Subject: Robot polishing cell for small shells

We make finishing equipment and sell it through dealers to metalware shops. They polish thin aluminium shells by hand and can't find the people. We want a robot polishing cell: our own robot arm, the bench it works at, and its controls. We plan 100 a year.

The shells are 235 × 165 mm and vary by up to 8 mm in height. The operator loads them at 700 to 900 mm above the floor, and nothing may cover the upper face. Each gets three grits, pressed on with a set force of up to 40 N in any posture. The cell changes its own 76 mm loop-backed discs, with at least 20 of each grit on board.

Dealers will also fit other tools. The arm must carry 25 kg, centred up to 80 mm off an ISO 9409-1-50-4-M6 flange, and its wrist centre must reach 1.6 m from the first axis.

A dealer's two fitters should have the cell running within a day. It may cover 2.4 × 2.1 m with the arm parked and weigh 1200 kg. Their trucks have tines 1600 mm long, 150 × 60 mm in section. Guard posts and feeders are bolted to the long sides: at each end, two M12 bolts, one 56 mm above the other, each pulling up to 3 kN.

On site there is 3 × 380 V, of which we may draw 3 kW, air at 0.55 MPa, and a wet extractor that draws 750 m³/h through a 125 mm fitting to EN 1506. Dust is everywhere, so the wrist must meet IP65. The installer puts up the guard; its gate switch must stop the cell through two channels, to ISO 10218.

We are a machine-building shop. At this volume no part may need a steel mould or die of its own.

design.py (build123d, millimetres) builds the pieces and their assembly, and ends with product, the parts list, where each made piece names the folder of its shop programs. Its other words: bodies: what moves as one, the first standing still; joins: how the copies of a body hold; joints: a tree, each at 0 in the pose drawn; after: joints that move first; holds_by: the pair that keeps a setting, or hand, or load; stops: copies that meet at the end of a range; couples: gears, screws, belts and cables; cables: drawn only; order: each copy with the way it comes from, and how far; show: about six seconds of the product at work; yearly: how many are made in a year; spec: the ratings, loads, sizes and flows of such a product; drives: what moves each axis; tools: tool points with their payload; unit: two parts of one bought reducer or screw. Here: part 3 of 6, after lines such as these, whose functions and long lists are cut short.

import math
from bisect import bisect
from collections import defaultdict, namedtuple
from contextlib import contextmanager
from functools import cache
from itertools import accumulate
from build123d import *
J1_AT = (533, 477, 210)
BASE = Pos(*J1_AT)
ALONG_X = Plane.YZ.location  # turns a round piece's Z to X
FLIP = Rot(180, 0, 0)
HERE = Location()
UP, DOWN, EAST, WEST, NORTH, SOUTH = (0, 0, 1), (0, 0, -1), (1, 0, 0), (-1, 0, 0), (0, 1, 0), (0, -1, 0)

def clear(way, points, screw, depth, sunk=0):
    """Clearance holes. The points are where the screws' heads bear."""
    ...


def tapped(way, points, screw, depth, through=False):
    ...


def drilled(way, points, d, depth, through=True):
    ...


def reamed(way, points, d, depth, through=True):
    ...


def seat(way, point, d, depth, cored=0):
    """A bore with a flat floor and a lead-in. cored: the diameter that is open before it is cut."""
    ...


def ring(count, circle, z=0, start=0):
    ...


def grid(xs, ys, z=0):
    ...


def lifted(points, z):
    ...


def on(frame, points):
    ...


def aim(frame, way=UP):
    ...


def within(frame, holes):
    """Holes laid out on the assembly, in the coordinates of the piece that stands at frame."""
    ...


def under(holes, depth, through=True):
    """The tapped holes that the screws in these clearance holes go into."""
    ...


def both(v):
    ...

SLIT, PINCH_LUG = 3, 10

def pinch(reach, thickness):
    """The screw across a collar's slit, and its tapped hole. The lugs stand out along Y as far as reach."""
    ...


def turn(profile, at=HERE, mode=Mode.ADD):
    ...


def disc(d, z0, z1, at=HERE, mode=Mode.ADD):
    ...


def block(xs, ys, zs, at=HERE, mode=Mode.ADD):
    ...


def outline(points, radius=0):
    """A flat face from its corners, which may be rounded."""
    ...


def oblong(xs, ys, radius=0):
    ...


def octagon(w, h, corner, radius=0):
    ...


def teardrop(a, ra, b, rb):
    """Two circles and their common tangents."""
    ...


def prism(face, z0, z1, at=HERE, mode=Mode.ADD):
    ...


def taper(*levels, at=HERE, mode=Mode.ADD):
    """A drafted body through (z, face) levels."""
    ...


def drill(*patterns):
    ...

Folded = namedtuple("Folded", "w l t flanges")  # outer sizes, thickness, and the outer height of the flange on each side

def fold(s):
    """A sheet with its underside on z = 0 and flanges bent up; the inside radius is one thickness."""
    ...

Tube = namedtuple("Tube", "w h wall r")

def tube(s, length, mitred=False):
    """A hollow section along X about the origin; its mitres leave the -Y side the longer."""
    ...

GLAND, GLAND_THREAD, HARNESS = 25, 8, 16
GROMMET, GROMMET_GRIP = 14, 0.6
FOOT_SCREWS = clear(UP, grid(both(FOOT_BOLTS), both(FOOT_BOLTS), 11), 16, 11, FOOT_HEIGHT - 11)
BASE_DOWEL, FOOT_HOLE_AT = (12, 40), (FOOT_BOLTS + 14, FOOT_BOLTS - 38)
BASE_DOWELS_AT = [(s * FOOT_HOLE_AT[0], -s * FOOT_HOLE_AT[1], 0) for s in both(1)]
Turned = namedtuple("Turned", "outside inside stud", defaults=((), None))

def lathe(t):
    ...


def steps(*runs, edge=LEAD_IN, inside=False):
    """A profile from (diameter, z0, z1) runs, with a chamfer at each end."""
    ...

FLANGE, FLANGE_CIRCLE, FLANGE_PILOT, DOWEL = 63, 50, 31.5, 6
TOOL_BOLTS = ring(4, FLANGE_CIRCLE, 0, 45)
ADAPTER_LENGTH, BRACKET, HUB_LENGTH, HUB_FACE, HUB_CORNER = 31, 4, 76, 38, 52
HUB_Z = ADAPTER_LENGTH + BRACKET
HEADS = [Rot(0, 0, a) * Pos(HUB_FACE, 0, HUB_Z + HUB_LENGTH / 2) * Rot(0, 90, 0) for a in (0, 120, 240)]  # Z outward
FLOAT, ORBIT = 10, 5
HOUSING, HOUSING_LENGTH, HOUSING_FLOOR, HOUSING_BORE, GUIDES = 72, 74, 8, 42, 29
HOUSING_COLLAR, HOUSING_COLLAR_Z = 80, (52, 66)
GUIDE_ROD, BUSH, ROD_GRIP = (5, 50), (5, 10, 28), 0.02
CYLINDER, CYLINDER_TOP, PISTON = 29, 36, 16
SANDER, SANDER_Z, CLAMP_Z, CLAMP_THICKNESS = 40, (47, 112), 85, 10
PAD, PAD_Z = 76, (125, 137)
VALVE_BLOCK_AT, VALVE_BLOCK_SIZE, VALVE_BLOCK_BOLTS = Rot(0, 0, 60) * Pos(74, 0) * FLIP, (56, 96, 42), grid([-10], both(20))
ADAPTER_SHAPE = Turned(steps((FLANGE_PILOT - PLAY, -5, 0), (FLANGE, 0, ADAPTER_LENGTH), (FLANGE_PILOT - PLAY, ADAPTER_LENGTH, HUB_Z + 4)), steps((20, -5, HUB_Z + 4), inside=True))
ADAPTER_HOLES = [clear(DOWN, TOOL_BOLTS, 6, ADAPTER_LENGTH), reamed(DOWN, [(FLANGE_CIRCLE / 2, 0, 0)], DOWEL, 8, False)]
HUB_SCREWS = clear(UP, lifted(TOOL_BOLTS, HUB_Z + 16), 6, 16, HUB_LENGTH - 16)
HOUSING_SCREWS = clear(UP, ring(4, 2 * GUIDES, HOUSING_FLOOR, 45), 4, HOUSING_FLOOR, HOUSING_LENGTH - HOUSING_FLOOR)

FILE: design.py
HUB_CUTS = [HUB_SCREWS, seat(DOWN, (0, 0, HUB_Z), FLANGE_PILOT, 5), drilled(UP, [(0, 0, HUB_Z + HUB_LENGTH)], 20, HUB_LENGTH)]
HUB_FACE_HOLES = [tapped(aim(head), on(head, lifted(HOUSING_SCREWS.points, 0)), 4, 9) for head in HEADS]
CYLINDER_SCREWS = clear(DOWN, [(-10, -10, 4.5), (10, 10, 4.5)], 4, HOUSING_FLOOR - 4.5, 4.5)
HOUSING_SHAPE = Turned(steps((HOUSING, 0, HOUSING_COLLAR_Z[0]), (HOUSING_COLLAR, *HOUSING_COLLAR_Z), (HOUSING, HOUSING_COLLAR_Z[1], HOUSING_LENGTH), edge=2),
                       steps((12, 0, HOUSING_FLOOR), (HOUSING_BORE, HOUSING_FLOOR, HOUSING_LENGTH), inside=True))
HOUSING_HOLES = [HOUSING_SCREWS, drilled(UP, ring(2, 2 * GUIDES, HOUSING_LENGTH), 5.5, 44, False), reamed(UP, ring(2, 2 * GUIDES, HOUSING_LENGTH), BUSH[1], BUSH[2] + 1, False), CYLINDER_SCREWS]
CAP_PORT, SENSOR_LEAD, ROD_PORT = 12, 16, 33  # on the cylinder's side: its two air ports lie past the ends of the piston's travel
HOUSING_PORTS = drilled(NORTH, [(0, HOUSING / 2, z) for z in ((CAP_PORT + SENSOR_LEAD) / 2, ROD_PORT)], 10, HOUSING / 2 - HOUSING_BORE / 2 + 1)
# The clamp's bore (H6) and rod holes are cut in one set-up, before it is slit: it closes on the sander by 0.02 to 0.036, within the guide bushes' play of 0.04.
CLAMP_LUG, CLAMP_BORE = 36, seat(UP, (0, 0, CLAMP_THICKNESS), SANDER, CLAMP_THICKNESS + 1, SANDER - 3)
PINCH_SCREW, PINCH_HOLE = pinch(CLAMP_LUG, CLAMP_THICKNESS)
CLAMP_HOLES = [CLAMP_BORE, reamed(UP, ring(2, 2 * GUIDES, CLAMP_THICKNESS), GUIDE_ROD[0] - ROD_GRIP, CLAMP_THICKNESS), PINCH_SCREW, PINCH_HOLE]
VALVE_BLOCK_SCREWS = clear(UP, lifted(on(VALVE_BLOCK_AT, VALVE_BLOCK_BOLTS), BRACKET), 4, BRACKET)


def make_tool_adapter():
    with BuildPart() as adapter:
        lathe(ADAPTER_SHAPE)
        drill(*ADAPTER_HOLES)
    return adapter.part


def make_valve_bracket():
    with BuildPart() as bracket:
        prism(teardrop((0, 0), FLANGE / 2 + 2, on(VALVE_BLOCK_AT, [(-24, 0, 0)])[0], 32), 0, BRACKET)
        drill(drilled(UP, [(0, 0, BRACKET)], FLANGE_PILOT + 0.5, BRACKET), clear(UP, lifted(TOOL_BOLTS, BRACKET), 6, BRACKET), VALVE_BLOCK_SCREWS)
    return bracket.part


def hub_outline():
    half = (HUB_CORNER - HUB_FACE * math.cos(math.radians(60))) / math.sin(math.radians(60))
    return outline([tuple(Vector(HUB_FACE, y).rotate(Axis.Z, a))[:2] for a in (0, 120, 240) for y in both(half)], 3)


def make_tool_hub():
    with BuildPart() as hub:
        prism(hub_outline(), HUB_Z, HUB_Z + HUB_LENGTH)
        drill(*HUB_CUTS, *HUB_FACE_HOLES)
    return hub.part

def make_float_housing():
    with BuildPart() as housing:
        lathe(HOUSING_SHAPE)
        drill(*HOUSING_HOLES, HOUSING_PORTS)
    return housing.part


def clamp_outline():
    with BuildSketch() as clamp:
        for x in both(GUIDES):
            add(teardrop((0, 0), SANDER / 2 + 5, (x, 0), 7))
        add(oblong(both(PINCH_LUG), (0, CLAMP_LUG), 2))
    return clamp.face()


def make_sander_clamp():
    with BuildPart() as clamp:
        prism(clamp_outline(), 0, CLAMP_THICKNESS)
        drill(*CLAMP_HOLES)
        block(both(SLIT / 2), (0, CLAMP_LUG), (0, CLAMP_THICKNESS), mode=Mode.SUBTRACT)
    return clamp.part


def make_guide_bush():
    with BuildPart() as bush:
        disc(BUSH[1] - 0.02, 0, BUSH[2])
        disc(BUSH[0] + 0.04, 0, BUSH[2], mode=Mode.SUBTRACT)
    return bush.part


CYLINDER_HOLES = under(CYLINDER_SCREWS, 8, False)
ECCENTRIC = Pos(ORBIT / 2, 0)  # the pad's shaft turns freely in a bearing here, so the motor only orbits the pad
PAD_SHAFT, PAD_SHAFT_Z, PAD_RACE, PAD_RACE_Z = 12, (PAD_Z[0] - 9, PAD_Z[0]), 17, (PAD_Z[0] - 7, PAD_Z[0] - 3)
SANDER_HOLE, PAD_SHAFT_HOLE = tapped(DOWN, [(0, 0, SANDER_Z[0])], 6, 9), tapped(UP, [(0, 0, PAD_Z[0])], 6, 9, True)


def make_float_cylinder():
    with BuildPart() as cylinder:
        prism(oblong(both(CYLINDER / 2), both(CYLINDER / 2), 4), HOUSING_FLOOR, CYLINDER_TOP)
        disc(PISTON, 25 - FLOAT, 31, mode=Mode.SUBTRACT)
        disc(8.06, 31, CYLINDER_TOP, mode=Mode.SUBTRACT)
        drill(CYLINDER_HOLES)
    return cylinder.part


def make_float_piston():
    with BuildPart() as piston:
        turn([(0, 25), (PISTON / 2 - 0.03, 25), (PISTON / 2 - 0.03, 31), (4, 31), (4, SANDER_Z[0]), (3, SANDER_Z[0]), (3, SANDER_Z[0] + 8), (0, SANDER_Z[0] + 8)])
    return piston.part


def make_sander():
    back, nose = SANDER_Z
    with BuildPart() as sander:
        turn([(0, back), (SANDER / 2 - 1, back), (SANDER / 2 - 0.01, back + 1), (SANDER / 2 - 0.01, CLAMP_Z + CLAMP_THICKNESS), (23, CLAMP_Z + CLAMP_THICKNESS), (23, nose - 4), (19, nose), (0, nose)])
        for side in both(1):  # inlet and silencer
            disc(11, 0, side * 34, Pos(0, 0, nose - 11) * Rot(90, 0, 0))
        disc(26, back + 18, nose - 14, mode=Mode.SUBTRACT)
        disc(12.06, nose - 14, nose, mode=Mode.SUBTRACT)
        drill(SANDER_HOLE)
    return sander.part


def make_spindle():
    back, nose = SANDER_Z
    with BuildPart() as spindle:
        turn([(0, back + 18.1), (12.9, back + 18.1), (12.9, nose - 14.1), (6, nose - 14.1), (6, nose + 1), (0, nose + 1)])
        disc(24, nose + 1, PAD_Z[0] - 1, ECCENTRIC)
        disc(30, nose + 1, PAD_Z[0] - 2, Pos(-ORBIT, 0))  # counterweight
        disc(PAD_SHAFT + 0.06, PAD_SHAFT_Z[0] - 0.5, PAD_Z[0], ECCENTRIC, Mode.SUBTRACT)
        disc(PAD_RACE + 0.06, PAD_RACE_Z[0] - 0.03, PAD_RACE_Z[1] + 0.03, ECCENTRIC, Mode.SUBTRACT)
    return spindle.part


def make_pad_shaft():
    with BuildPart() as shaft:
        disc(PAD_SHAFT, *PAD_SHAFT_Z)
        disc(PAD_RACE, *PAD_RACE_Z)
        drill(PAD_SHAFT_HOLE)
    return shaft.part


def make_pad():
    with BuildPart() as pad:
        turn([(0, -7), (3, -7), (3, 0), (PAD / 2 - 6, 0), (PAD / 2 - 2, 3), (PAD / 2, PAD_Z[1] - PAD_Z[0]), (0, PAD_Z[1] - PAD_Z[0])])
    return pad.part


def make_abrasive_disc():
    with BuildPart() as abrasive:
        disc(PAD, 0, 1)
    return abrasive.part


# Bought units that are screwed on from behind: width, height, depth, and the two screws.
Unit = namedtuple("Unit", "w h d holes")


def unit(w, h, d, points=None):
    return Unit(w, h, d, tapped(DOWN, points or grid([0], both(h / 2 - 8)), 4, 9))


def unit_screws(u, frame, wall):
    return clear(aim(frame, DOWN), on(frame, lifted(u.holes.points, -wall)), 4, wall)


def make_unit(u, knob=0, fins=0):
    with BuildPart() as case:
        prism(oblong(both(u.w / 2), both(u.h / 2), 3), 0, u.d)
        if knob:
            turn([(0, u.d), (knob / 3, u.d), (knob / 3, u.d + 8), (knob / 2, u.d + 8), (knob / 2, u.d + 16), (knob / 3, u.d + 20), (0, u.d + 20)])
        for k in range(fins):  # plugs along the front
            block(both(u.w / 3), both(u.h / fins / 3), (u.d, u.d + 10), Pos(0, u.h * ((k + 0.5) / fins - 0.5)))
        drill(u.holes)
    return case.part


VALVE_BLOCK = unit(*VALVE_BLOCK_SIZE, VALVE_BLOCK_BOLTS)

# ---------------------------------------------------------------- skid
SKID_LENGTH, SKID_WIDTH, SKID_FOOT, SKID_TOP, DECK = 2150, 1800, 20, 160, 10
BEAM, SLEEVE, JOIST = Tube(80, 140, 6, 10), Tube(180, 80, 5, 10), Tube(80, 40, 4, 8)
BEAM_Z, SLEEVE_Z, SLEEVE_START, FORK_PITCH = (SKID_FOOT + SKID_TOP) / 2, 80, 385, 1114
FRONT_BEAM = Pos(SKID_LENGTH / 2, BEAM.w / 2, BEAM_Z)
REAR_BEAM = Pos(SKID_LENGTH / 2, SKID_WIDTH - BEAM.w / 2, BEAM_Z) * Rot(0, 0, 180)
FORK_BEAM = Pos(SKID_LENGTH - BEAM.w / 2, SKID_WIDTH / 2, BEAM_Z) * Rot(0, 0, 90)
END_BEAM = Pos(BEAM.w / 2, SKID_WIDTH / 2, BEAM_Z) * Rot(0, 0, -90)
MIDDLE_BEAM = Pos(SKID_LENGTH / 2, SKID_WIDTH / 2, BEAM_Z)
LONG_BEAM, SHORT_BEAM, MIDDLE_LENGTH, JOIST_LENGTH = SKID_LENGTH - BEAM.w, SKID_WIDTH - BEAM.w, SKID_LENGTH - 2 * BEAM.w, (SKID_WIDTH - 3 * BEAM.w) / 2
JOISTS = [(200, -1), (810, -1), (1375, -1), (430, 1), (810, 1), (1375, 1)]  # x, and the bay
FORK_OPENING = (SLEEVE.w + 0.4, SLEEVE.h + 0.4, SLEEVE.r)
FORK_OPENINGS = [(x, SLEEVE_Z - BEAM_Z + (FORK_OPENING[1] - SLEEVE.h) / 2) for x in both(FORK_PITCH / 2)]  # each sleeve lies on the sill
FOOT, BLOCK, LUG = (190, 150), (76, 76, 45), (76, 85, 20)
DECK_TOP_Z = SKID_TOP + DECK
DECK_Y = (15, 895)
SCREWED_DECK_X, WELDED_DECK_X = (12, 366), (688, 1255)
DECK_SCREWS = clear(UP, grid((111, 187, 263, 339), (58, SKID_WIDTH / 2 - 20), DECK_TOP_Z), 6, DECK)
ARM_PLATE_X, ARM_PLATE_WIDTH = (5, 870), 610
ARM_PLATE = J1_AT[2] - DECK_TOP_Z
ARM_PLATE_SCREWS = clear(UP, [(x, J1_AT[1] + s * y, DECK_TOP_Z + 26) for x, y in ((75, 273), (221, 273), (75, 119), (807, 220)) for s in both(1)], 8, 26, ARM_PLATE - 26)
ARM_PLATE_HOLES = [ARM_PLATE_SCREWS, tapped(UP, on(BASE, lifted(FOOT_SCREWS.points, 0)), 16, ARM_PLATE, True)]
PLATE_DOWEL = (10, 30)  # both pairs of dowels lie under the base's foot
ARM_PLATE_DOWELS = [reamed(UP, on(BASE, BASE_DOWELS_AT), BASE_DOWEL[0], ARM_PLATE), reamed(UP, on(BASE, grid([205], both(190))), PLATE_DOWEL[0], ARM_PLATE)]
# The cables stay off the floor: they cross the beams in glands, and hang in clips under the joists
CABLE_Z, ARM_GLAND_X, MAINS_X, BENCH_CABLE_Y = 70, (550, 595, 640, 685, 730), 560, 1200  # the arm's: power, wrist power, signals, earth, air
BEAM_GLANDS = {beam: [tapped((0, s, 0), grid(xs, [at.position.Y + s * BEAM.w / 2], CABLE_Z), GLAND, BEAM.wall, True) for s in both(1)] for beam, at, xs in (("middle", MIDDLE_BEAM, ARM_GLAND_X), ("rear", REAR_BEAM, [MAINS_X]))}
JOIST_CLIPS = [Pos(x, BENCH_CABLE_Y, SKID_TOP - JOIST.h) * FLIP for x, _ in JOISTS[-2:]]

# ---------------------------------------------------------------- bench
BENCH_X, BENCH_Y, BENCH_TOP, SKIN = (1335, 2022), (29, 1796), 814, 2
RAIL, PANEL_SCREW = Tube(40, 40, 4, 6), 4
POST_FOOT = (78, 40, 6)
BENCH_MID = (sum(BENCH_X) / 2, sum(BENCH_Y) / 2)
FRAME_X, FRAME_Y = BENCH_X[1] - BENCH_MID[0] - SKIN - RAIL.w / 2, BENCH_Y[1] - BENCH_MID[1] - SKIN - RAIL.w / 2  # centre lines, from the middle
FRAME_BOTTOM, FRAME_TOP, MID_RAIL_Z = SKID_TOP + POST_FOOT[2], BENCH_TOP - SKIN, 465
TOP_RAIL_Z = FRAME_TOP - RAIL.h / 2
BENCH = Pos(*BENCH_MID, 0)
POST_LENGTH, TOP_RAIL_LENGTH, CROSS_RAIL_LENGTH, MID_RAIL_LENGTH = FRAME_TOP - RAIL.h - FRAME_BOTTOM, 2 * FRAME_Y + RAIL.w, 2 * FRAME_X - RAIL.w, FRAME_Y - RAIL.w
POST_SIDE_Z, POST_END_Z = (196, 394, 594), (190, 380, 565, 752)
TOP_RAIL_SIDE, TOP_SCREW_Y = (0, *both(255), *both(552), *both(FRAME_Y)), (-FRAME_Y, -688, -392, -235, -194, 38, 260, 296, 504, 688, FRAME_Y)
TOP_RAIL_TOP = sorted({s * y for y in TOP_SCREW_Y for s in both(1)})
CROSS_RAIL_SIDE, CROSS_RAIL_TOP, MID_RAIL_SIDE = both(118), both(150), (-80, 272)
POCKET_SCREW_X = (90, 252)
SEAM_Y = 698
TOP_CROSS_Y, TUB_CROSS_Y, PANEL_CROSS_Y = (SEAM_Y - 21, SEAM_Y + 21), (200, 540, 800, 1090), (1400, 1650)
POST_FOOT_SCREW = clear(UP, [(42, 0, POST_FOOT[2])], 6, POST_FOOT[2])
POST_FEET = [BENCH * Pos(s * FRAME_X, y, SKID_TOP) * Rot(0, 0, 90 + 90 * s) for y in (-FRAME_Y, 0, FRAME_Y) for s in both(1)]
BENCH_SCREWS = clear(UP, [on(foot, POST_FOOT_SCREW.points)[0] for foot in POST_FEET], POST_FOOT_SCREW.screw, POST_FOOT[2])


def near(holes, test):
    return holes._replace(points=[p for p in holes.points if test(p)])


def beam_holes(frame):
    return [within(frame, near(under(h, BEAM.wall), lambda p: abs(p[1] - frame.position.Y) < BEAM.w / 2)) for h in (DECK_SCREWS, BENCH_SCREWS) if frame is not REAR_BEAM or h is BENCH_SCREWS]


VENT = drilled(DOWN, [(0, 0, -BEAM.h / 2)], 10, BEAM.wall)
REAR_BEAM_HOLES = [*beam_holes(REAR_BEAM), *(within(REAR_BEAM, h) for h in BEAM_GLANDS["rear"])]
MIDDLE_BEAM_HOLES = [*beam_holes(MIDDLE_BEAM), *(within(MIDDLE_BEAM, h) for h in BEAM_GLANDS["middle"])]
JOIST_VENT = drilled(DOWN, [(0, 0, -JOIST.h / 2)], 10, JOIST.wall)


def make_beam(length, mitred, holes):
    with BuildPart() as beam:
        tube(BEAM, length, mitred)
        drill(*holes)
    return beam.part


def make_front_beam():
    return make_beam(LONG_BEAM, True, beam_holes(FRONT_BEAM))


def make_rear_beam():
    return make_beam(LONG_BEAM, True, REAR_BEAM_HOLES)


def make_middle_beam():
    return make_beam(MIDDLE_LENGTH, False, [*MIDDLE_BEAM_HOLES, VENT])


def make_end_beam():
    return make_beam(SHORT_BEAM, True, [VENT])


def make_fork_beam():
    with BuildPart() as beam:
        tube(BEAM, SHORT_BEAM, True)
        with BuildSketch(Plane.XZ):
            with Locations(*FORK_OPENINGS):
                RectangleRounded(*FORK_OPENING)
        extrude(amount=BEAM.w, both=True, mode=Mode.SUBTRACT)
    return beam.part


def make_fork_sleeve():
    with BuildPart() as sleeve:
        tube(SLEEVE, SKID_LENGTH - SLEEVE_START)
    return sleeve.part


def make_joist():
    with BuildPart() as joist:
        tube(JOIST, JOIST_LENGTH)
        drill(JOIST_VENT)
    return joist.part


def make_plate(face, thickness, *holes):
    with BuildPart() as plate:
        prism(face, 0, thickness)
        drill(*holes)
    return plate.part


ANCHOR_AT, ANCHOR_ACCESS = (104, 112), 36  # from the skid's corner, inside the beams and beside the bench
ANCHORS = clear(UP, [(ANCHOR_AT[0] - FOOT[0] / 2, ANCHOR_AT[1] - FOOT[1] / 2, SKID_FOOT)], 16, SKID_FOOT)
LIFTING_HOLE = tapped(UP, [(0, 0, BLOCK[2])], 20, BLOCK[2], True)
LUG_HOLES = tapped(UP, grid([0], both(28), LUG[2]), 12, LUG[2], True)


def make_skid_foot():
    return make_plate(oblong(both(FOOT[0] / 2), both(FOOT[1] / 2), 4), SKID_FOOT, ANCHORS)


def make_lifting_block():
    return make_plate(oblong(both(BLOCK[0] / 2), both(BLOCK[1] / 2), 4), BLOCK[2], LIFTING_HOLE)


def make_coupling_lug():
    return make_plate(oblong(both(LUG[0] / 2), both(LUG[1] / 2), 4), LUG[2], LUG_HOLES)


DECK_FRAME = Pos(0, 0, SKID_TOP)
ARM_PLATE_FRAME = Pos(J1_AT[0], J1_AT[1], DECK_TOP_Z)
SCREWED_DECK_HOLES = [within(DECK_FRAME, h) for h in (DECK_SCREWS, near(under(ARM_PLATE_SCREWS, DECK), lambda p: p[0] < SCREWED_DECK_X[1]))]
WELDED_DECK_HOLES = [within(DECK_FRAME, near(under(ARM_PLATE_SCREWS, DECK), lambda p: p[0] > WELDED_DECK_X[0])), reamed(UP, lifted(ARM_PLATE_DOWELS[1].points, DECK), PLATE_DOWEL[0], DECK)]
ANCHOR_HOLE = drilled(UP, [(*ANCHOR_AT, DECK)], ANCHOR_ACCESS, DECK)  # plugged; drill and socket reach the floor anchor through it


def make_left_deck():
    (x0, x1), (y0, y1), notch = SCREWED_DECK_X, DECK_Y, BEAM.w + 12
    return make_plate(outline([(notch, y0), (x1, y0), (x1, y1), (x0, y1), (x0, notch), (notch, notch)], 5), DECK, *SCREWED_DECK_HOLES, ANCHOR_HOLE)


def make_right_deck():
    return make_plate(oblong(WELDED_DECK_X, DECK_Y, 5), DECK, *WELDED_DECK_HOLES)


def make_arm_plate():
    return make_plate(oblong([x - J1_AT[0] for x in ARM_PLATE_X], both(ARM_PLATE_WIDTH / 2), 4), ARM_PLATE, *(within(ARM_PLATE_FRAME, h) for h in ARM_PLATE_HOLES + ARM_PLATE_DOWELS))


def rail_holes(way, stations):
    """Tapped holes in one wall of a bench tube."""
    return tapped(way, [(x, way[1] * RAIL.w / 2, way[2] * RAIL.h / 2) for x in stations], PANEL_SCREW, RAIL.wall, True)


POST_Z = FRAME_BOTTOM + POST_LENGTH / 2
POST_HOLES = [rail_holes(UP, [z - POST_Z for z in POST_SIDE_Z]), *(rail_holes(way, [z - POST_Z for z in POST_END_Z]) for way in (NORTH, SOUTH))]
TOP_RAIL_HOLES = [rail_holes(SOUTH, TOP_RAIL_SIDE), rail_holes(UP, TOP_RAIL_TOP)]
CROSS_RAIL_HOLES = [rail_holes(SOUTH, CROSS_RAIL_SIDE), rail_holes(UP, [*CROSS_RAIL_TOP, *(-x for x in POCKET_SCREW_X)])]
MID_RAIL_HOLES = [rail_holes(SOUTH, MID_RAIL_SIDE)]


def make_rail(length, holes):
    with BuildPart() as rail:
        tube(RAIL, length)
        drill(*holes)
    return rail.part


def make_bench_post():
    return make_rail(POST_LENGTH, POST_HOLES)


def make_top_rail():
    return make_rail(TOP_RAIL_LENGTH, TOP_RAIL_HOLES)


def make_cross_rail():
    return make_rail(CROSS_RAIL_LENGTH, CROSS_RAIL_HOLES)


def make_mid_rail():
    return make_rail(MID_RAIL_LENGTH, MID_RAIL_HOLES)


def make_post_foot():
    return make_plate(oblong((-RAIL.w / 2, POST_FOOT[0] - RAIL.w / 2), both(POST_FOOT[1] / 2), 4), POST_FOOT[2], POST_FOOT_SCREW)


# Panels stand with X along the bench's face and Y up.
SIDE_PANEL_SCREWS = clear(UP, [*grid(TOP_RAIL_SIDE, [TOP_RAIL_Z], SKIN), *grid((0, *both(FRAME_Y)), POST_SIDE_Z, SKIN), *grid([s * (FRAME_Y / 2 + x) for x in MID_RAIL_SIDE for s in both(1)], [MID_RAIL_Z], SKIN)], PANEL_SCREW, SKIN)
END_PANEL_SCREWS = clear(UP, [*grid(CROSS_RAIL_SIDE, (TOP_RAIL_Z, MID_RAIL_Z), SKIN), *grid(both(FRAME_X), POST_END_Z, SKIN)], PANEL_SCREW, SKIN)


def panel_frame(out):
    return BENCH * Plane(Vector(out) * ((FRAME_X if out[0] else FRAME_Y) + RAIL.w / 2), x_dir=Vector(UP).cross(Vector(out)), z_dir=out).location


def make_side_panel(*holes):
    return make_plate(oblong(both(FRAME_Y + RAIL.w / 2 + SKIN), (FRAME_BOTTOM, FRAME_TOP), 1), SKIN, SIDE_PANEL_SCREWS, *holes)


def make_end_panel(*holes):
    return make_plate(oblong(both(FRAME_X + RAIL.w / 2 - 0.3), (FRAME_BOTTOM, FRAME_TOP), 1), SKIN, END_PANEL_SCREWS, *holes)


TUB_FLOOR = MID_RAIL_Z + RAIL.h / 2
TUB_DEPTH = FRAME_TOP - TUB_FLOOR - 0.5
WELL = Folded(601, 584, SKIN, {EAST: TUB_DEPTH, WEST: TUB_DEPTH})
POCKET = Folded(221, 381, SKIN, {NORTH: TUB_DEPTH, SOUTH: TUB_DEPTH})
WELL_FRAME, POCKET_FRAME = Pos(BENCH_MID[0], 364, TUB_FLOOR), Pos(1868.5, 943.5, TUB_FLOOR)
WELL_PORT, WELL_PORT_AT = 28, (-10, 748 - TUB_FLOOR)
# Air is drawn down through the grate and along this duct, at 17 m/s for 750 m3/h. Its end takes a 125 mm fitting to EN 1506, for the installer's wet extractor
DUCT, DUCT_WALL, DUCT_MOUTH, DUCT_X = 129, 2, 115, 1450
DUCT_Y = (WELL_FRAME.position.Y + WELL.l / 2, SKID_WIDTH + LUG[2])
DUCT_FRAME = Plane((DUCT_X, DUCT_Y[0], TUB_FLOOR + DUCT / 2), x_dir=EAST, z_dir=NORTH).location
VACUUM_Z = 120  # the vacuum hose comes in under the grate
LEDGE, LEDGE_LENGTH, LEDGE_Z, LEDGE_BOLTS = (30, 50, 4), 560, 654, (-240, 0, 240)
LEDGES = [WELL_FRAME * Rot(0, 0, a) * Pos(0, SKIN - WELL.w / 2, LEDGE_Z - TUB_FLOOR) for a in (90, -90)]
LEDGE_SCREWS = clear(NORTH, [(x, LEDGE[2], 35) for x in LEDGE_BOLTS], 5, LEDGE[2])
WELL_HOLES = [within(WELL_FRAME, clear(aim(ledge, NORTH), on(ledge, [(x, 0, 35) for x in LEDGE_BOLTS]), 5, SKIN)) for ledge in LEDGES]
GRATE, GRATE_HOLE, GRATE_PITCH = (582, 572, 5), 35, (52, 45)
GRATE_FRAME = WELL_FRAME * Pos(0, 0, LEDGE_Z + LEDGE[2] - TUB_FLOOR)
GRATE_SCREWS = clear(UP, grid(both(280), both(200), GRATE[2]), PANEL_SCREW, GRATE[2])
LEDGE_HOLES = [LEDGE_SCREWS, tapped(UP, grid(both(200), [WELL.w / 2 - SKIN - 280], LEDGE[2]), PANEL_SCREW, LEDGE[2], True)]
FIXTURE, FIXTURE_AT, FIXTURE_POSTS, WORK, NEST = (240, 300, 15), (8, -9), grid(both(95), both(125)), (165, 235, 9), 2
FIXTURE_POST, FIXTURE_POST_LENGTH = 25, 89
FIXTURE_FRAME = GRATE_FRAME * Pos(*FIXTURE_AT, GRATE[2] + FIXTURE_POST_LENGTH)
FIXTURE_POST_SCREWS = clear(DOWN, on(Pos(*FIXTURE_AT), FIXTURE_POSTS), 8, GRATE[2])
FIXTURE_SCREWS = clear(UP, lifted(FIXTURE_POSTS, FIXTURE[2] - 8), 8, FIXTURE[2] - 8, 8)
FIXTURE_HOLES = [FIXTURE_SCREWS, tapped(DOWN, [(0, 0, 0)], 10, FIXTURE[2] - NEST, True)]  # posts, vacuum
FIXTURE_POST_HOLES = [tapped(DOWN, [(0, 0, 0)], 8, 16), tapped(UP, [(0, 0, FIXTURE_POST_LENGTH)], 8, 16)]
FIXTURE_POST_SHAPE = Turned(steps((FIXTURE_POST, 0, FIXTURE_POST_LENGTH)))
TOP_FRAME = Pos(*BENCH_MID, FRAME_TOP)
TOP_SCREWS = clear(UP, [*grid(both(FRAME_X), TOP_SCREW_Y, SKIN), *grid(CROSS_RAIL_TOP, [*both(FRAME_Y), *(y - BENCH_MID[1] for y in TOP_CROSS_Y)], SKIN),
                        *grid(POCKET_SCREW_X, [TOP_CROSS_Y[1] - BENCH_MID[1]], SKIN)], PANEL_SCREW, SKIN)
CLINCH_HOLE, CLINCH_NUT = 5.4, (7.9, 2, 0.9)  # M4: body, its height, shank
# Fixing points for options: a self-clinching nut, closed by a screw
TOP_FIXINGS = drilled(UP, on(BENCH.inverse(), [*grid([1727], (769, 889, 1009), SKIN), *grid((1768, 1930), [1170], SKIN), (1768, 1416, SKIN)]), CLINCH_HOLE, SKIN)
STRIPPER = Plane((1895, POCKET_FRAME.position.Y + POCKET.l / 2 - SKIN, 776), x_dir=EAST, z_dir=SOUTH).location
STRIPPER_BOLTS = grid(both(20), both(20))
STRIPPER_SCREWS = clear(NORTH, on(STRIPPER, lifted(STRIPPER_BOLTS, -SKIN)), 5, SKIN)
DISC_SENSOR, DISC_SENSOR_FRAME = unit(24, 34, 20), Pos(1868, 1168, BENCH_TOP)
MAGAZINE_X, MAGAZINE_Y, MAGAZINE = (1380, 1755), (1048, 1632), 8
MAGAZINE_FRAME = Pos(sum(MAGAZINE_X) / 2, sum(MAGAZINE_Y) / 2, BENCH_TOP)
MAGAZINE_SCREWS = clear(DOWN, on(MAGAZINE_FRAME, grid(both(170), both(275), -SKIN)), 5, SKIN)
STACK, STACK_HEIGHT, STACK_SEAT, ROD, ROD_LENGTH = 115, 122, 6, 10, 165
OBLONG_STACK = (106, 95)  # wide enough for a pad
DISC_NEST, DISC_STACK, HOLDER_WALL = PAD + 1, 24, 3  # each holder keeps a stack of one grit in a nest
# A pad stops anywhere on its orbit. Coming down the funnel, it slides the holder over its acetal seat until the nest lies under it, and goes on until the float's sensor feels the stack.
HOLDER_FLOAT, FUNNEL = 3, (7, 10)  # room to each rod; the funnel's width and depth
NEST_FLOOR = STACK_HEIGHT - FUNNEL[1] - DISC_STACK
STACKS = [Pos(1650, 1193, BENCH_TOP + MAGAZINE), Pos(1652, 1345, BENCH_TOP + MAGAZINE), Pos(1632, 1515, BENCH_TOP + MAGAZINE)]
ROD_POINTS = [*(p for stack in STACKS[:2] for p in on(stack, ring(4, STACK + ROD + 2 * HOLDER_FLOAT, 0, 45))),
              *on(STACKS[2], grid(both((OBLONG_STACK[0] + ROD) / 2 + HOLDER_FLOAT), [0]) + grid([0], both((OBLONG_STACK[1] + ROD) / 2 + HOLDER_FLOAT)))]
ROD_SHAPE = Turned(steps((6, -MAGAZINE + 0.5, 0), (ROD, 0, ROD_LENGTH), edge=0.8), stud=(6, 0, -MAGAZINE + 0.5))
REST, RESTS = (167, 235, 10), [Pos(1429, y, BENCH_TOP + MAGAZINE) for y in (1232, 1494)]
REST_HOLES = tapped(DOWN, grid([20], both(80)), 4, 5.5)
REST_SCREWS = clear(DOWN, [p for rest in RESTS for p in on(rest, lifted(REST_HOLES.points, 4 - MAGAZINE))], 4, MAGAZINE - 4, 4)
MAGAZINE_HOLES = [within(MAGAZINE_FRAME, h) for h in (under(MAGAZINE_SCREWS, MAGAZINE), tapped(UP, ROD_POINTS, 6, MAGAZINE, True), REST_SCREWS)]


def top_outline(ys, tub, frame):
    with BuildSketch() as top:
        add(oblong(BENCH_X, ys, 1))
        with Locations((frame.position.X, frame.position.Y)):
            RectangleRounded(tub.w - 3 * SKIN, tub.l - 3 * SKIN, 2, mode=Mode.SUBTRACT)
    return Pos(-BENCH_MID[0], -BENCH_MID[1]) * top.face()


def make_well_top():
    return make_plate(top_outline((BENCH_Y[0], SEAM_Y - 0.3), WELL, WELL_FRAME), SKIN, near(TOP_SCREWS, lambda p: p[1] < SEAM_Y - BENCH_MID[1]))


def make_store_top():
    return make_plate(top_outline((SEAM_Y + 0.3, BENCH_Y[1]), POCKET, POCKET_FRAME), SKIN, near(TOP_SCREWS, lambda p: p[1] > SEAM_Y - BENCH_MID[1]), TOP_FIXINGS,
                      *(within(TOP_FRAME, h) for h in (MAGAZINE_SCREWS, unit_screws(DISC_SENSOR, DISC_SENSOR_FRAME, SKIN), drilled(UP, [tuple(DISC_SENSOR_FRAME.position)], 6, SKIN))))


def make_folded(s, *holes):
    with BuildPart() as sheet:
        fold(s)
        drill(*holes)
    return sheet.part


def make_well_tub():
    return make_folded(WELL, *WELL_HOLES)


def make_pocket_tub():
    return make_folded(POCKET, within(POCKET_FRAME, STRIPPER_SCREWS), within(POCKET_FRAME, drilled(NORTH, on(STRIPPER, [(0, 0, -SKIN)]), 20, SKIN)))


def make_duct():
    with BuildPart() as duct:
        disc(DUCT, 0, DUCT_Y[1] - DUCT_Y[0])
        disc(DUCT - 2 * DUCT_WALL, 0, DUCT_Y[1] - DUCT_Y[0], mode=Mode.SUBTRACT)
    return duct.part


def make_rear_panel():
    return make_end_panel(within(panel_frame(NORTH), drilled(NORTH, [(DUCT_X, BENCH_Y[1], DUCT_FRAME.position.Z)], DUCT + 2, SKIN)))


def tub_end(width):
    half = width / 2 - SKIN
    return outline([(3 - half, SKIN), (half - 3, SKIN), (half, SKIN + 3), (half, TUB_DEPTH), (-half, TUB_DEPTH), (-half, SKIN + 3)])


def make_well_front():
    return make_plate(tub_end(WELL.w), SKIN)


def make_well_back():
    return make_plate(tub_end(WELL.w), SKIN, drilled(UP, [(*WELL_PORT_AT, SKIN)], WELL_PORT, SKIN), drilled(UP, [(0, VACUUM_Z, SKIN)], GROMMET, SKIN),
                      drilled(UP, [(DUCT_X - BENCH_MID[0], DUCT / 2, SKIN)], DUCT_MOUTH, SKIN))


def make_pocket_side():
    return make_plate(tub_end(POCKET.l), SKIN)


def make_ledge():
    w, h, wall = LEDGE
    with BuildPart() as ledge:
        prism(outline([(0, 0), (w, 0), (w, wall), (wall, wall), (wall, h), (0, h)]), *both(LEDGE_LENGTH / 2), ALONG_X)
        drill(*LEDGE_HOLES)
    return ledge.part


def make_grate():
    spots = [((i + j % 2 / 2) * GRATE_PITCH[0], j * GRATE_PITCH[1]) for j in range(-5, 6) for i in range(-5, 6)]
    free = [p for p in spots if abs(p[0]) < GRATE[0] / 2 - 30 and all(math.dist(p, q[:2]) > (GRATE_HOLE + FIXTURE_POST) / 2 - 2 for q in FIXTURE_POST_SCREWS.points + GRATE_SCREWS.points)]
    return make_plate(oblong(both(GRATE[0] / 2), both(GRATE[1] / 2), 4), GRATE[2], drilled(UP, lifted(free, GRATE[2]), GRATE_HOLE, GRATE[2]), GRATE_SCREWS, FIXTURE_POST_SCREWS)


def make_fixture_post():
    with BuildPart() as post:
        lathe(FIXTURE_POST_SHAPE)
        drill(*FIXTURE_POST_HOLES)
    return post.part


def fixture_outline():
    return oblong(both(FIXTURE[0] / 2), both(FIXTURE[1] / 2), 6)


NEST_OUTLINE = (both(WORK[0] / 2 + 0.2), both(WORK[1] / 2 + 0.2), 9)
SEAL_GROOVE, SEAL_FOAM = (6, 2), (5, 3)  # width and height: the vacuum draws the work down on the nest's floor, and squeezes the foam by a third
SEAL_SEAT = Pos(0, 0, FIXTURE[2] - NEST - SEAL_GROOVE[1])


def seal_outline(more):
    return oblong(both(WORK[0] / 2 - 10 + more), both(WORK[1] / 2 - 10 + more), 12 + more)


def seal_ring(width, height, at=HERE, mode=Mode.ADD):
    prism((seal_outline(width / 2) - seal_outline(-width / 2)).faces()[0], 0, height, at, mode)


def make_vacuum_seal():
    with BuildPart() as seal:
        seal_ring(*SEAL_FOAM)
    return seal.part


def make_vacuum_fitting():
    with BuildPart() as fitting:
        with BuildSketch():
            RegularPolygon(7, 6, major_radius=False)
        extrude(amount=12)
        disc(13, 12, 20)
        disc(10, -10, 0)
        disc(6, -10, 20, mode=Mode.SUBTRACT)
    return fitting.part


def make_fixture_plate():
    with BuildPart() as plate:
        prism(fixture_outline(), 0, FIXTURE[2])
        prism(oblong(*NEST_OUTLINE), FIXTURE[2] - NEST, FIXTURE[2], mode=Mode.SUBTRACT)
        seal_ring(*SEAL_GROOVE, SEAL_SEAT, Mode.SUBTRACT)
        drill(*FIXTURE_HOLES)
    return plate.part


def make_workpiece():
    with BuildPart() as work:
        prism(oblong(both(WORK[0] / 2), both(WORK[1] / 2), 10), 0, WORK[2])
        fillet(work.faces().sort_by(Axis.Z)[-1].edges(), 3)
    return work.part


def make_magazine_plate():
    return make_plate(oblong(both((MAGAZINE_X[1] - MAGAZINE_X[0]) / 2), both((MAGAZINE_Y[1] - MAGAZINE_Y[0]) / 2), 3), MAGAZINE, *MAGAZINE_HOLES)


def make_magazine_rod():
    with BuildPart() as rod:
        lathe(ROD_SHAPE)
    return rod.part


def round_holder_outline(less=0):
    return Face(Wire.make_circle(STACK / 2 - less))


def oblong_holder_outline(less=0):
    return octagon(*(v - 2 * less for v in OBLONG_STACK), 14)


def make_holder(shape):
    def nest(more):
        r, floor = DISC_NEST / 2 + more, NEST_FLOOR - more
        return [(0, floor), (r, floor), (r, STACK_HEIGHT - FUNNEL[1] - more), (DISC_NEST / 2 + FUNNEL[0] + more / 2, STACK_HEIGHT - more), (0, STACK_HEIGHT - more)]

    with BuildPart() as holder:
        prism(shape(), 0, STACK_HEIGHT)
        prism(shape(HOLDER_WALL), 0, STACK_HEIGHT - HOLDER_WALL, mode=Mode.SUBTRACT)
        turn(nest(HOLDER_WALL))
        turn(nest(0), mode=Mode.SUBTRACT)
    return holder.part


def make_round_holder():
    return make_holder(round_holder_outline)


def make_oblong_holder():
    return make_holder(oblong_holder_outline)


def make_disc_stack():
    with BuildPart() as stack:
        disc(PAD, 0, DISC_STACK)
    return stack.part


def make_round_seat():
    return make_plate(round_holder_outline(0.5 - HOLDER_FLOAT), STACK_SEAT)


def make_oblong_seat():
    return make_plate(oblong_holder_outline(0.5 - HOLDER_FLOAT), STACK_SEAT)


def make_rest_plate():
    return make_plate(oblong(both(REST[0] / 2), both(REST[1] / 2), 28), REST[2], REST_HOLES)


def make_waste_bin():
    with BuildPart() as bin_:
        taper((0, oblong(both(90), both(100), 15)), (200, oblong(both(102), both(112), 15)))
        taper((2, oblong(both(88), both(98), 13)), (200, oblong(both(100), both(110), 13)), mode=Mode.SUBTRACT)
    return bin_.part


# Disc stripper: Z along its stroke, Y up. The pad comes down the anvil's bevel, whose edge slips between pad and disc; the jaw pinches the disc, and the arm pulls away.
# When the jaw opens, the disc drops between the posts into the bin.
STRIPPER_BODY, STRIPPER_STROKE, JAW, JAW_Z, STRIPPER_POST, YOKE = (56, 64, 56), 10, 10, 70, 10, 10
POST_ROOT, BIN_AT = STRIPPER_BODY[2] + YOKE, Pos(0, 70, SKIN)
ANVIL_Z = JAW_Z + JAW + STRIPPER_STROKE
STRIPPER_GUIDES, YOKE_BOLTS = grid(both(PAD / 2 + 9), [0]), grid(both(21), [0])
ANVIL, BLADE_Y, BLADE_LAND, BLADE_ANGLE = 8, 42, 0.5, 20
STRIPPER_HOLES = [tapped(DOWN, STRIPPER_BOLTS, 5, 12), tapped(UP, lifted(YOKE_BOLTS, STRIPPER_BODY[2]), 5, 10)]
YOKE_SCREWS = clear(UP, lifted(YOKE_BOLTS, 4.5), 5, 4.5, YOKE - 4.5)
YOKE_HOLES = [YOKE_SCREWS, tapped(UP, lifted(STRIPPER_GUIDES, YOKE), 6, YOKE, True)]
STRIPPER_ROD_HOLE = tapped(UP, [(0, 0, JAW_Z)], 5, 10)
JAW_SCREW, ANVIL_SCREWS = clear(UP, [(0, 0, 4.5)], 5, 4.5, JAW - 4.5), clear(UP, lifted(STRIPPER_GUIDES, ANVIL), 5, ANVIL)
JAW_HOLES = [JAW_SCREW, reamed(UP, lifted(STRIPPER_GUIDES, JAW), STRIPPER_POST + 0.2, JAW)]
STRIPPER_POST_SHAPE = Turned(steps((6, -8, 0), (STRIPPER_POST, 0, ANVIL_Z - POST_ROOT)), stud=(6, 0, -8))
STRIPPER_POST_HOLE = tapped(UP, [(0, 0, ANVIL_Z - POST_ROOT)], 5, 11)


def make_stripper_cylinder():
    w, h, length = STRIPPER_BODY
    with BuildPart() as cylinder:
        prism(oblong(both(w / 2), both(h / 2), 4), 0, length)
        disc(32, 24, 34 + STRIPPER_STROKE + 0.5, mode=Mode.SUBTRACT)
        disc(12.06, 34, length, mode=Mode.SUBTRACT)
        drill(*STRIPPER_HOLES)
    return cylinder.part


def make_stripper_piston():
    with BuildPart() as piston:
        turn([(0, 24), (15.97, 24), (15.97, 34), (6, 34), (6, JAW_Z), (0, JAW_Z)])
        drill(STRIPPER_ROD_HOLE)
    return piston.part


def jaw_outline():
    ear = STRIPPER_GUIDES[1][0] + 10
    side = [(29, -31), (ear, -9), (ear, 9), (29, 16), (16, BLADE_Y)]
    return outline([*side, *((-x, y) for x, y in side[::-1])], 5)


def make_stripper_yoke():
    return make_plate(oblong(both(STRIPPER_GUIDES[1][0] + 10), both(16), 5), YOKE, *YOKE_HOLES, drilled(UP, [(0, 0, YOKE)], 14, YOKE))


def make_stripper_jaw():
    return make_plate(jaw_outline(), JAW, *JAW_HOLES)


def make_stripper_anvil():
    heel = BLADE_Y - (ANVIL - BLADE_LAND) / math.tan(math.radians(BLADE_ANGLE))
    with BuildPart() as anvil:
        prism(jaw_outline(), 0, ANVIL)
        prism(outline([(BLADE_Y, BLADE_LAND), (BLADE_Y, ANVIL), (heel, ANVIL)]), *both(STRIPPER_BODY[0]), ALONG_X, Mode.SUBTRACT)
        drill(ANVIL_SCREWS, drilled(UP, [(0, 0, ANVIL)], 22, ANVIL))
    return anvil.part


def make_stripper_post():
    with BuildPart() as post:
        lathe(STRIPPER_POST_SHAPE)
        drill(STRIPPER_POST_HOLE)
    return post.part


# Air: the valves lie inside the bench; filter regulator and dump valve hang outside on its back, at the skid's rear edge
VALVE_PANEL = (324, 300, 3)
VALVE_PANEL_FRAME = Pos(BENCH_MID[0], sum(PANEL_CROSS_Y) / 2, TUB_FLOOR)
VALVE_PANEL_SCREWS = clear(UP, grid(CROSS_RAIL_TOP, both((PANEL_CROSS_Y[1] - PANEL_CROSS_Y[0]) / 2), VALVE_PANEL[2]), PANEL_SCREW, VALVE_PANEL[2])
AIR_UNITS = {name: (u, Pos(x, 0, VALVE_PANEL[2])) for name, u, x in [("Valve island", unit(70, 140, 55), 30), ("Vacuum ejector", unit(30, 100, 60), 120)]}
SERVICE_UNITS = {name: (u, Pos(x, 690, SKIN)) for name, u, x in [("Filter regulator", unit(53, 150, 70), -790), ("Dump valve", unit(53, 90, 70), -720)]}
BENCH_EARTH = Plane((BENCH_MID[0] + CROSS_RAIL_SIDE[0], PANEL_CROSS_Y[0] - RAIL.w / 2, MID_RAIL_Z), z_dir=SOUTH).location


def make_service_panel():
    return make_side_panel(*(h for u, at in SERVICE_UNITS.values() for h in (unit_screws(u, at, SKIN), drilled(UP, [tuple(at.position)], 32, SKIN))))


def make_valve_panel():
    return make_plate(oblong(both(VALVE_PANEL[0] / 2), both(VALVE_PANEL[1] / 2), 5), VALVE_PANEL[2], VALVE_PANEL_SCREWS, *(unit_screws(u, at, VALVE_PANEL[2]) for u, at in AIR_UNITS.values()))


# ---------------------------------------------------------------- cabinet
CABINET_X, CABINET_Y, CABINET_TOP, CABINET_PLATE = (375, 900), (945, 1650), 905, 3
DOOR_DEPTH, DOOR_GAP, DOOR_SWING, LIP, HOOD_SEAM, HOOD_LAP = 16, 4, 109.5, 25, 752, 25
CABINET_MID_Y, CABINET_WIDTH, CABINET_HEIGHT = sum(CABINET_Y) / 2, CABINET_Y[1] - CABINET_Y[0], CABINET_TOP - CABINET_PLATE - DECK_TOP_Z
CABINET_MID_Z, WALL_X = DECK_TOP_Z + CABINET_HEIGHT / 2, (CABINET_X[0] + DOOR_DEPTH + DOOR_GAP, HOOD_SEAM + HOOD_LAP)

WALL = Folded(WALL_X[1] - WALL_X[0], CABINET_HEIGHT, SKIN, {EAST: LIP, WEST: LIP})
REAR_HOOD = Folded(CABINET_WIDTH + 2 * SKIN, CABINET_HEIGHT - 2, SKIN, {side: CABINET_X[1] - HOOD_SEAM for side in (EAST, WEST)})
DOOR = Folded(CABINET_WIDTH, CABINET_HEIGHT - 8, SKIN, {side: DOOR_DEPTH for side in (EAST, WEST, NORTH, SOUTH)})
WALLS = [Plane((sum(WALL_X) / 2, y, CABINET_MID_Z), x_dir=x, z_dir=z).location for y, x, z in zip(CABINET_Y, (WEST, EAST), (NORTH, SOUTH))]
REAR_HOOD_FRAME = Plane((CABINET_X[1], CABINET_MID_Y, CABINET_MID_Z), x_dir=SOUTH, z_dir=WEST).location
DOOR_FRAME = Plane((CABINET_X[0], CABINET_MID_Y, CABINET_MID_Z), x_dir=NORTH, z_dir=EAST).location
BULKHEAD_FRAME = Plane((WALL_X[1] - SKIN - CABINET_PLATE, CABINET_MID_Y, CABINET_MID_Z), x_dir=NORTH, z_dir=EAST).location
ROOF_FRAME, FLOOR_FRAME = Pos(0, 0, CABINET_TOP - CABINET_PLATE), Pos(0, 0, DECK_TOP_Z)
HINGE_Z, HINGE_LEAF, KNUCKLE = (300, 812), (19, 54, 3), 10  # a leaf's width, length and thickness
HINGES = [Plane((WALL_X[0] - 1, CABINET_Y[0], z), x_dir=EAST, z_dir=SOUTH).location for z in HINGE_Z]
HINGE_PIN = Pos(0, 0, 2 * HINGE_LEAF[2]) * Rot(-90, 0, 0)
HINGE_SCREWS = {side: clear(UP, grid([10 * side], both(18), HINGE_LEAF[2]), 4, HINGE_LEAF[2]) for side in both(1)}  # door, wall
GASKET = (15, DOOR_DEPTH + DOOR_GAP - SKIN + 0.3, 2)  # width, height and wall of a lip seal, drawn as the shut door bends it from a free height of 21: 0.05 N/mm, 70 N at the latch
LATCH, LATCH_AT, LATCH_TONGUE = unit(32, 56, 14), Pos(CABINET_WIDTH / 2 - 45, 0, SKIN), (20, 36, 4)
LATCH_RAMP = (7, 2.5)  # on both edges of the tongue: it draws the door in
REAR_HOOD_SCREWS = [clear(out, [(HOOD_SEAM + 11, y + out[1] * SKIN, z) for z in (230, 400, 560, 720, 865)], 4, SKIN) for y, out in zip(CABINET_Y, (SOUTH, NORTH))]
# Cooling air comes in low through both walls, rises past the drives, and two fans under the roof blow it out through the hood: 150 m3/h, 6 K for 300 W.
Inlet = namedtuple("Inlet", "at columns rows slot mat")
INLET_PITCH, INLET_SLOT, MAT_THICKNESS = 10, 6, 10
INLETS = [Inlet(Pos(*on(wall.inverse(), [(x, y, z)])[0]), *rest) for wall, y, (x, z, *rest) in zip(WALLS, CABINET_Y, [(625, 322, 15, 1, 42, (190, 82)), (590, 320, 24, 2, 84, (280, 220))])]
VENTS, VENT_SLOT, VENT_PITCH, VENT_TOP = (6, 24), (84, 6), (99, 14), 836
EYEBOLTS = grid((440, 838), (CABINET_Y[0] + 36, CABINET_Y[1] - 36), CABINET_TOP)
CABINET_SCREWS = clear(UP, grid((470, 700), (CABINET_Y[0] + 70, CABINET_Y[1] - 70), DECK_TOP_Z + CABINET_PLATE), 8, CABINET_PLATE)
WALL_FIXINGS = drilled(SOUTH, [(x, CABINET_Y[0], z) for x, z in ((480, 724), (504, 890), (729, 890))], CLINCH_HOLE, SKIN)
HOOD_FIXINGS = [drilled(EAST, [(CABINET_X[1], CABINET_MID_Y + y, z) for y, z, _ in grid((-200, 0, 200), [890]) + grid(both(338), (213, 407, 601, 795))], CLINCH_HOLE, SKIN),
                *(drilled(out, [(884, y + out[1] * SKIN, z) for z in (506, 615)], CLINCH_HOLE, SKIN) for y, out in zip(CABINET_Y, (SOUTH, NORTH)))]
CABINET_GLANDS = [*grid(ARM_GLAND_X[:4], [1090]), *grid(ARM_GLAND_X[1:4], [1250]), (MAINS_X, 1600, 0)]  # the arm's four; the bench's valves, dump valve and earth; mains
SKID_EARTH = tapped(UP, [(470, 1300, DECK)], 6, DECK, True)
CABINET_DECK_HOLES = [within(DECK_FRAME, under(CABINET_SCREWS, DECK)), tapped(DOWN, CABINET_GLANDS, GLAND, DECK, True), SKID_EARTH]
FAN, FAN_BORE, EARTH = unit(120, 120, 38, [(-52.5, -52.5, 0), (52.5, 52.5, 0)]), 112, unit(16, 50, 14)
DRIVE_ROW, CONTROL_ROW, TERMINAL_ROW, FAN_ROW = 120, -80, -230, 275
CONTROLS = {  # on the bulkhead: the unit, and the places of its copies
    "Fan": (FAN, grid(both(130), [FAN_ROW])),
    "Servo drive": (unit(70, 180, 170), grid(range(-250, 251, 100), [DRIVE_ROW])),
    "Controller": (unit(260, 120, 170), grid([-170], [CONTROL_ROW])),
    "Power supply": (unit(60, 125, 120), grid([5], [CONTROL_ROW])),
    "Safety module": (unit(45, 110, 115), grid([70], [CONTROL_ROW])),
    "Contactor": (unit(55, 85, 95), grid((200, 135), [CONTROL_ROW])),
    "Control breaker": (unit(54, 85, 70), grid([265], [CONTROL_ROW])),
    "Earth bar": (unit(180, 20, 14, grid(both(82), [0])), grid([30], [TERMINAL_ROW])),
    "Mains terminal": (unit(60, 60, 50), grid([200], [TERMINAL_ROW])),
}
CABINET_UNITS = [(name, u, Pos(*p) * FLIP) for name, (u, points) in CONTROLS.items() for p in points]
BULKHEAD_GROMMET = Pos(290, -290) * FLIP  # for the hood's earth wire
# The braking resistor lies behind the bulkhead, in the air that the fans blow out; its lead comes forward between them
RESISTOR, RESISTOR_AT, RESISTOR_GROMMET = unit(60, 215, 30), Pos(0, DRIVE_ROW, CABINET_PLATE), Pos(0, FAN_ROW) * FLIP
# The main switch stands inside the door: only its shaft passes the sheet, and the handle's two screws hold both
STOP_BUTTON, STOP_BUTTON_AT = unit(60, 60, 25), Pos(180, 250) * FLIP
MAIN_SWITCH, MAIN_SWITCH_AT, SWITCH_PLATE, SWITCH_SHAFT = unit(64, 64, 70), Pos(260, 250, SKIN), 6, (8, 12)
SWITCH_SCREWS = unit_screws(MAIN_SWITCH, HERE, SKIN + SWITCH_PLATE)
DOOR_EARTH_AT, HOOD_EARTH_AT = Pos(-120, 150, SKIN), Plane((835, CABINET_Y[1], 300), x_dir=EAST, z_dir=SOUTH).location
# Outside on the latch wall: the pendant's cradle, and the sockets for the pendant and for the guard's switch and stop buttons
WALL_SOCKET, CRADLE, PENDANT, CRADLE_WALL = unit(40, 54, 30), unit(180, 70, 12, grid(both(70), [10])), (240, 170, 50), 5
WALL_UNITS = {name: (u, Plane((x, CABINET_Y[1], z), x_dir=WEST, z_dir=NORTH).location) for name, u, x, z in [
    ("Pendant socket", WALL_SOCKET, 470, 500), ("Guard socket", WALL_SOCKET, 540, 500), ("Pendant cradle", CRADLE, 570, 660)]}
PENDANT_AT = WALL_UNITS["Pendant cradle"][1] * Pos(0, (PENDANT[1] - CRADLE.h) / 2 + CRADLE_WALL, CRADLE.d + 0.5)
CLIP_BORE, CLIP_HEIGHT = 30, 19  # the bundle runs along a clip's X
# The door's four leads lie in three screwed clamps, and hang in a long loop from the last of them to a fourth, low on the wall. A guard covers the wall's lip beside the loop
CABLE_CLAMP = (26, 60)  # bore and height
DOOR_CLAMPS = [Pos(x, 200, SKIN) * Rot(0, 0, 180) for x in (110, -45, -200)]
WALL_CLAMP = Plane((516, CABINET_Y[0] + SKIN, 344), x_dir=DOWN, z_dir=NORTH).location
DOOR_CLAMP_SCREWS, WALL_CLAMP_SCREW = clear(DOWN, [(at.position.X, at.position.Y, 0) for at in DOOR_CLAMPS], 4, SKIN), clear(SOUTH, on(WALL_CLAMP, [(0, 0, -SKIN)]), 4, SKIN)
EDGE_GUARD, EDGE_GUARD_AT = 400, Pos(WALL_X[0], CABINET_Y[0] + LIP, 360)


def clinched(screws, frame=HERE):
    """The holes for the self-clinching nuts that these screws go into."""
    return drilled(aim(frame, screws.way), on(frame, under(screws, SKIN).points), CLINCH_HOLE, SKIN)


def wall_holes(side):
    return [within(WALLS[side], h) for h in (*(clinched(HINGE_SCREWS[1], at) for at in HINGES if side == 0), clinched(REAR_HOOD_SCREWS[side]), *[WALL_FIXINGS] * (side == 0))]


DOOR_HOLES = [within(DOOR_FRAME, clinched(HINGE_SCREWS[-1], at)) for at in HINGES]


def make_cabinet_wall(side, *holes):
    inlet = INLETS[side]
    with BuildPart() as wall:
        fold(WALL)
        with BuildSketch():
            with Locations(inlet.at), GridLocations(INLET_PITCH, inlet.slot + 8, inlet.columns, inlet.rows):
                SlotOverall(inlet.slot, INLET_SLOT, rotation=90)
        extrude(amount=SKIN, mode=Mode.SUBTRACT)
        drill(*wall_holes(side), *(within(WALLS[side], h) for h in holes))
    return wall.part


def make_cabinet_hinge_wall():
    return make_cabinet_wall(0, WALL_CLAMP_SCREW)


def make_cabinet_latch_wall():
    return make_cabinet_wall(1, *(unit_screws(u, at, SKIN) for u, at in WALL_UNITS.values()), drilled(NORTH, [tuple(at.position) for u, at in WALL_UNITS.values() if u is WALL_SOCKET], 18, SKIN))


def make_cabinet_hood():
    with BuildPart() as hood:
        fold(REAR_HOOD)
        with BuildSketch():
            with Locations((0, VENT_TOP - CABINET_MID_Z - VENT_PITCH[1] * (VENTS[1] - 1) / 2)), GridLocations(*VENT_PITCH, *VENTS):
                SlotOverall(*VENT_SLOT)
        extrude(amount=SKIN, mode=Mode.SUBTRACT)
        drill(*(within(REAR_HOOD_FRAME, h) for h in (*REAR_HOOD_SCREWS, *HOOD_FIXINGS, unit_screws(EARTH, HOOD_EARTH_AT, SKIN))))
    return hood.part


def make_cabinet_door():
    return make_folded(DOOR, *DOOR_HOLES, DOOR_CLAMP_SCREWS, unit_screws(STOP_BUTTON, STOP_BUTTON_AT, SKIN), unit_screws(MAIN_SWITCH, MAIN_SWITCH_AT, SKIN),
                       drilled(DOWN, lifted([tuple(at.position) for at in (STOP_BUTTON_AT, MAIN_SWITCH_AT)], 0), 22, SKIN),
                       unit_screws(LATCH, LATCH_AT, SKIN), drilled(UP, [tuple(LATCH_AT.position)], 16, SKIN), unit_screws(EARTH, DOOR_EARTH_AT, SKIN))


def make_cabinet_lintel():  # the gasket's seat over and under the opening
    return make_plate(oblong(both(CABINET_WIDTH / 2 - LIP), both(LIP / 2)), SKIN)


def make_cabinet_roof():
    return make_plate(oblong((WALL_X[0], CABINET_X[1]), (CABINET_Y[0] - SKIN, CABINET_Y[1] + SKIN), 3), CABINET_PLATE, clear(UP, lifted(EYEBOLTS, CABINET_PLATE), 10, CABINET_PLATE))


def make_cabinet_floor():
    return make_plate(oblong((WALL_X[0] + SKIN, WALL_X[1] - SKIN), (CABINET_Y[0] + SKIN, CABINET_Y[1] - SKIN), 4), CABINET_PLATE, within(FLOOR_FRAME, CABINET_SCREWS),
                      drilled(DOWN, CABINET_GLANDS + lifted(SKID_EARTH.points, 0), GLAND + 5, CABINET_PLATE))


def make_bulkhead():
    half = CABINET_HEIGHT / 2
    return make_plate(oblong(both(CABINET_WIDTH / 2 - 3 * SKIN), (CABINET_PLATE - half, half), 2), CABINET_PLATE, *(unit_screws(u, at, CABINET_PLATE) for _, u, at in CABINET_UNITS),
                      unit_screws(RESISTOR, RESISTOR_AT, CABINET_PLATE), drilled(DOWN, CONTROLS["Fan"][1], FAN_BORE, CABINET_PLATE),
                      drilled(DOWN, [tuple(at.position) for at in (BULKHEAD_GROMMET, RESISTOR_GROMMET)], GROMMET, CABINET_PLATE))


def make_cabinet_deck():
    return make_plate(oblong(CABINET_X, (SKID_WIDTH / 2 + 5, SKID_WIDTH - DECK_Y[0]), 5), DECK, *CABINET_DECK_HOLES)


def make_door_gasket():
    width, height, wall = GASKET
    edge = lambda less: oblong(both(DOOR.w / 2 - 7 - less), both(DOOR.l / 2 - 5 - less), 3)
    with BuildPart() as gasket:
        prism(edge(0), SKIN, SKIN + height)
        prism(edge(width), SKIN, SKIN + height, mode=Mode.SUBTRACT)
        prism(edge(wall), SKIN + wall, SKIN + height - wall, mode=Mode.SUBTRACT)
    return gasket.part


def make_pendant_cradle():
    front = CRADLE.d + PENDANT[2] + 1
    with BuildPart() as cradle:
        add(make_unit(CRADLE))
        block(both(CRADLE.w / 2 - 5), (-CRADLE.h / 2, CRADLE_WALL - CRADLE.h / 2), (0, front))
        block(both(CRADLE.w / 2 - 5), (-CRADLE.h / 2, 5), (front, front + CRADLE_WALL))
    return cradle.part


def make_pendant():
    w, h, d = PENDANT
    with BuildPart() as pendant:
        prism(oblong(both(w / 2), both(h / 2), 18), 0, d)
        fillet(pendant.faces().sort_by(Axis.Z)[-1].edges(), 5)
        prism(oblong((-95, 55), (-35, 65), 4), d - 2, d, mode=Mode.SUBTRACT)  # screen
        disc(32, d, d + 20, Pos(88, 52))  # stop button
        disc(18, d, d + 10, Pos(88, 5))  # mode key
    return pendant.part


def make_main_switch():
    with BuildPart() as switch:
        add(make_unit(MAIN_SWITCH, fins=2))
        disc(SWITCH_SHAFT[0] + 0.2, 0, SWITCH_SHAFT[1] + 1, mode=Mode.SUBTRACT)
    return switch.part


def make_switch_handle():
    face = -SKIN - SWITCH_PLATE
    with BuildPart() as handle:
        prism(oblong(both(MAIN_SWITCH.w / 2), both(MAIN_SWITCH.h / 2), 3), face, -SKIN)
        disc(34, face - 8, face)
        prism(oblong(both(22), both(6), 3), face - 24, face - 8)
        disc(SWITCH_SHAFT[0], -SKIN, SWITCH_SHAFT[1])
        drill(SWITCH_SCREWS)
    return handle.part


def make_edge_guard():  # its short leg ends beside the door's gasket
    with BuildPart() as guard:
        prism(outline([(-2, -2.5), (0, -2.5), (0, 0), (SKIN, 0), (SKIN, -10), (SKIN + 2.5, -10), (SKIN + 2.5, 5), (-2, 5)]), 0, EDGE_GUARD)
        fillet(guard.edges().filter_by(Axis.Z).group_by(Axis.Y)[-1], 2.5)
    return guard.part


def make_cable_clip():
    with BuildPart() as clip:
        prism(oblong(both(14), both(14), 2), 0, 3)
        disc(CLIP_BORE + 4, *both(5), Pos(0, 0, CLIP_HEIGHT) * ALONG_X)
        disc(CLIP_BORE, *both(5), Pos(0, 0, CLIP_HEIGHT) * ALONG_X, Mode.SUBTRACT)
    return clip.part


def make_filter_mat(inlet):
    return make_plate(oblong(*(both(v / 2) for v in inlet.mat)), MAT_THICKNESS)


def make_fixed_leaf():
    w, length, t = HINGE_LEAF
    with BuildPart() as leaf:
        prism(oblong((0, w), both(length / 2)), 0, t)
        disc(KNUCKLE, *both(length / 2), HINGE_PIN)
        block(both(KNUCKLE / 2 + 0.5), both(9.1), (0, 2 * t + KNUCKLE), mode=Mode.SUBTRACT)
        disc(4, *both(length / 2), HINGE_PIN)
        drill(HINGE_SCREWS[1])
    return leaf.part
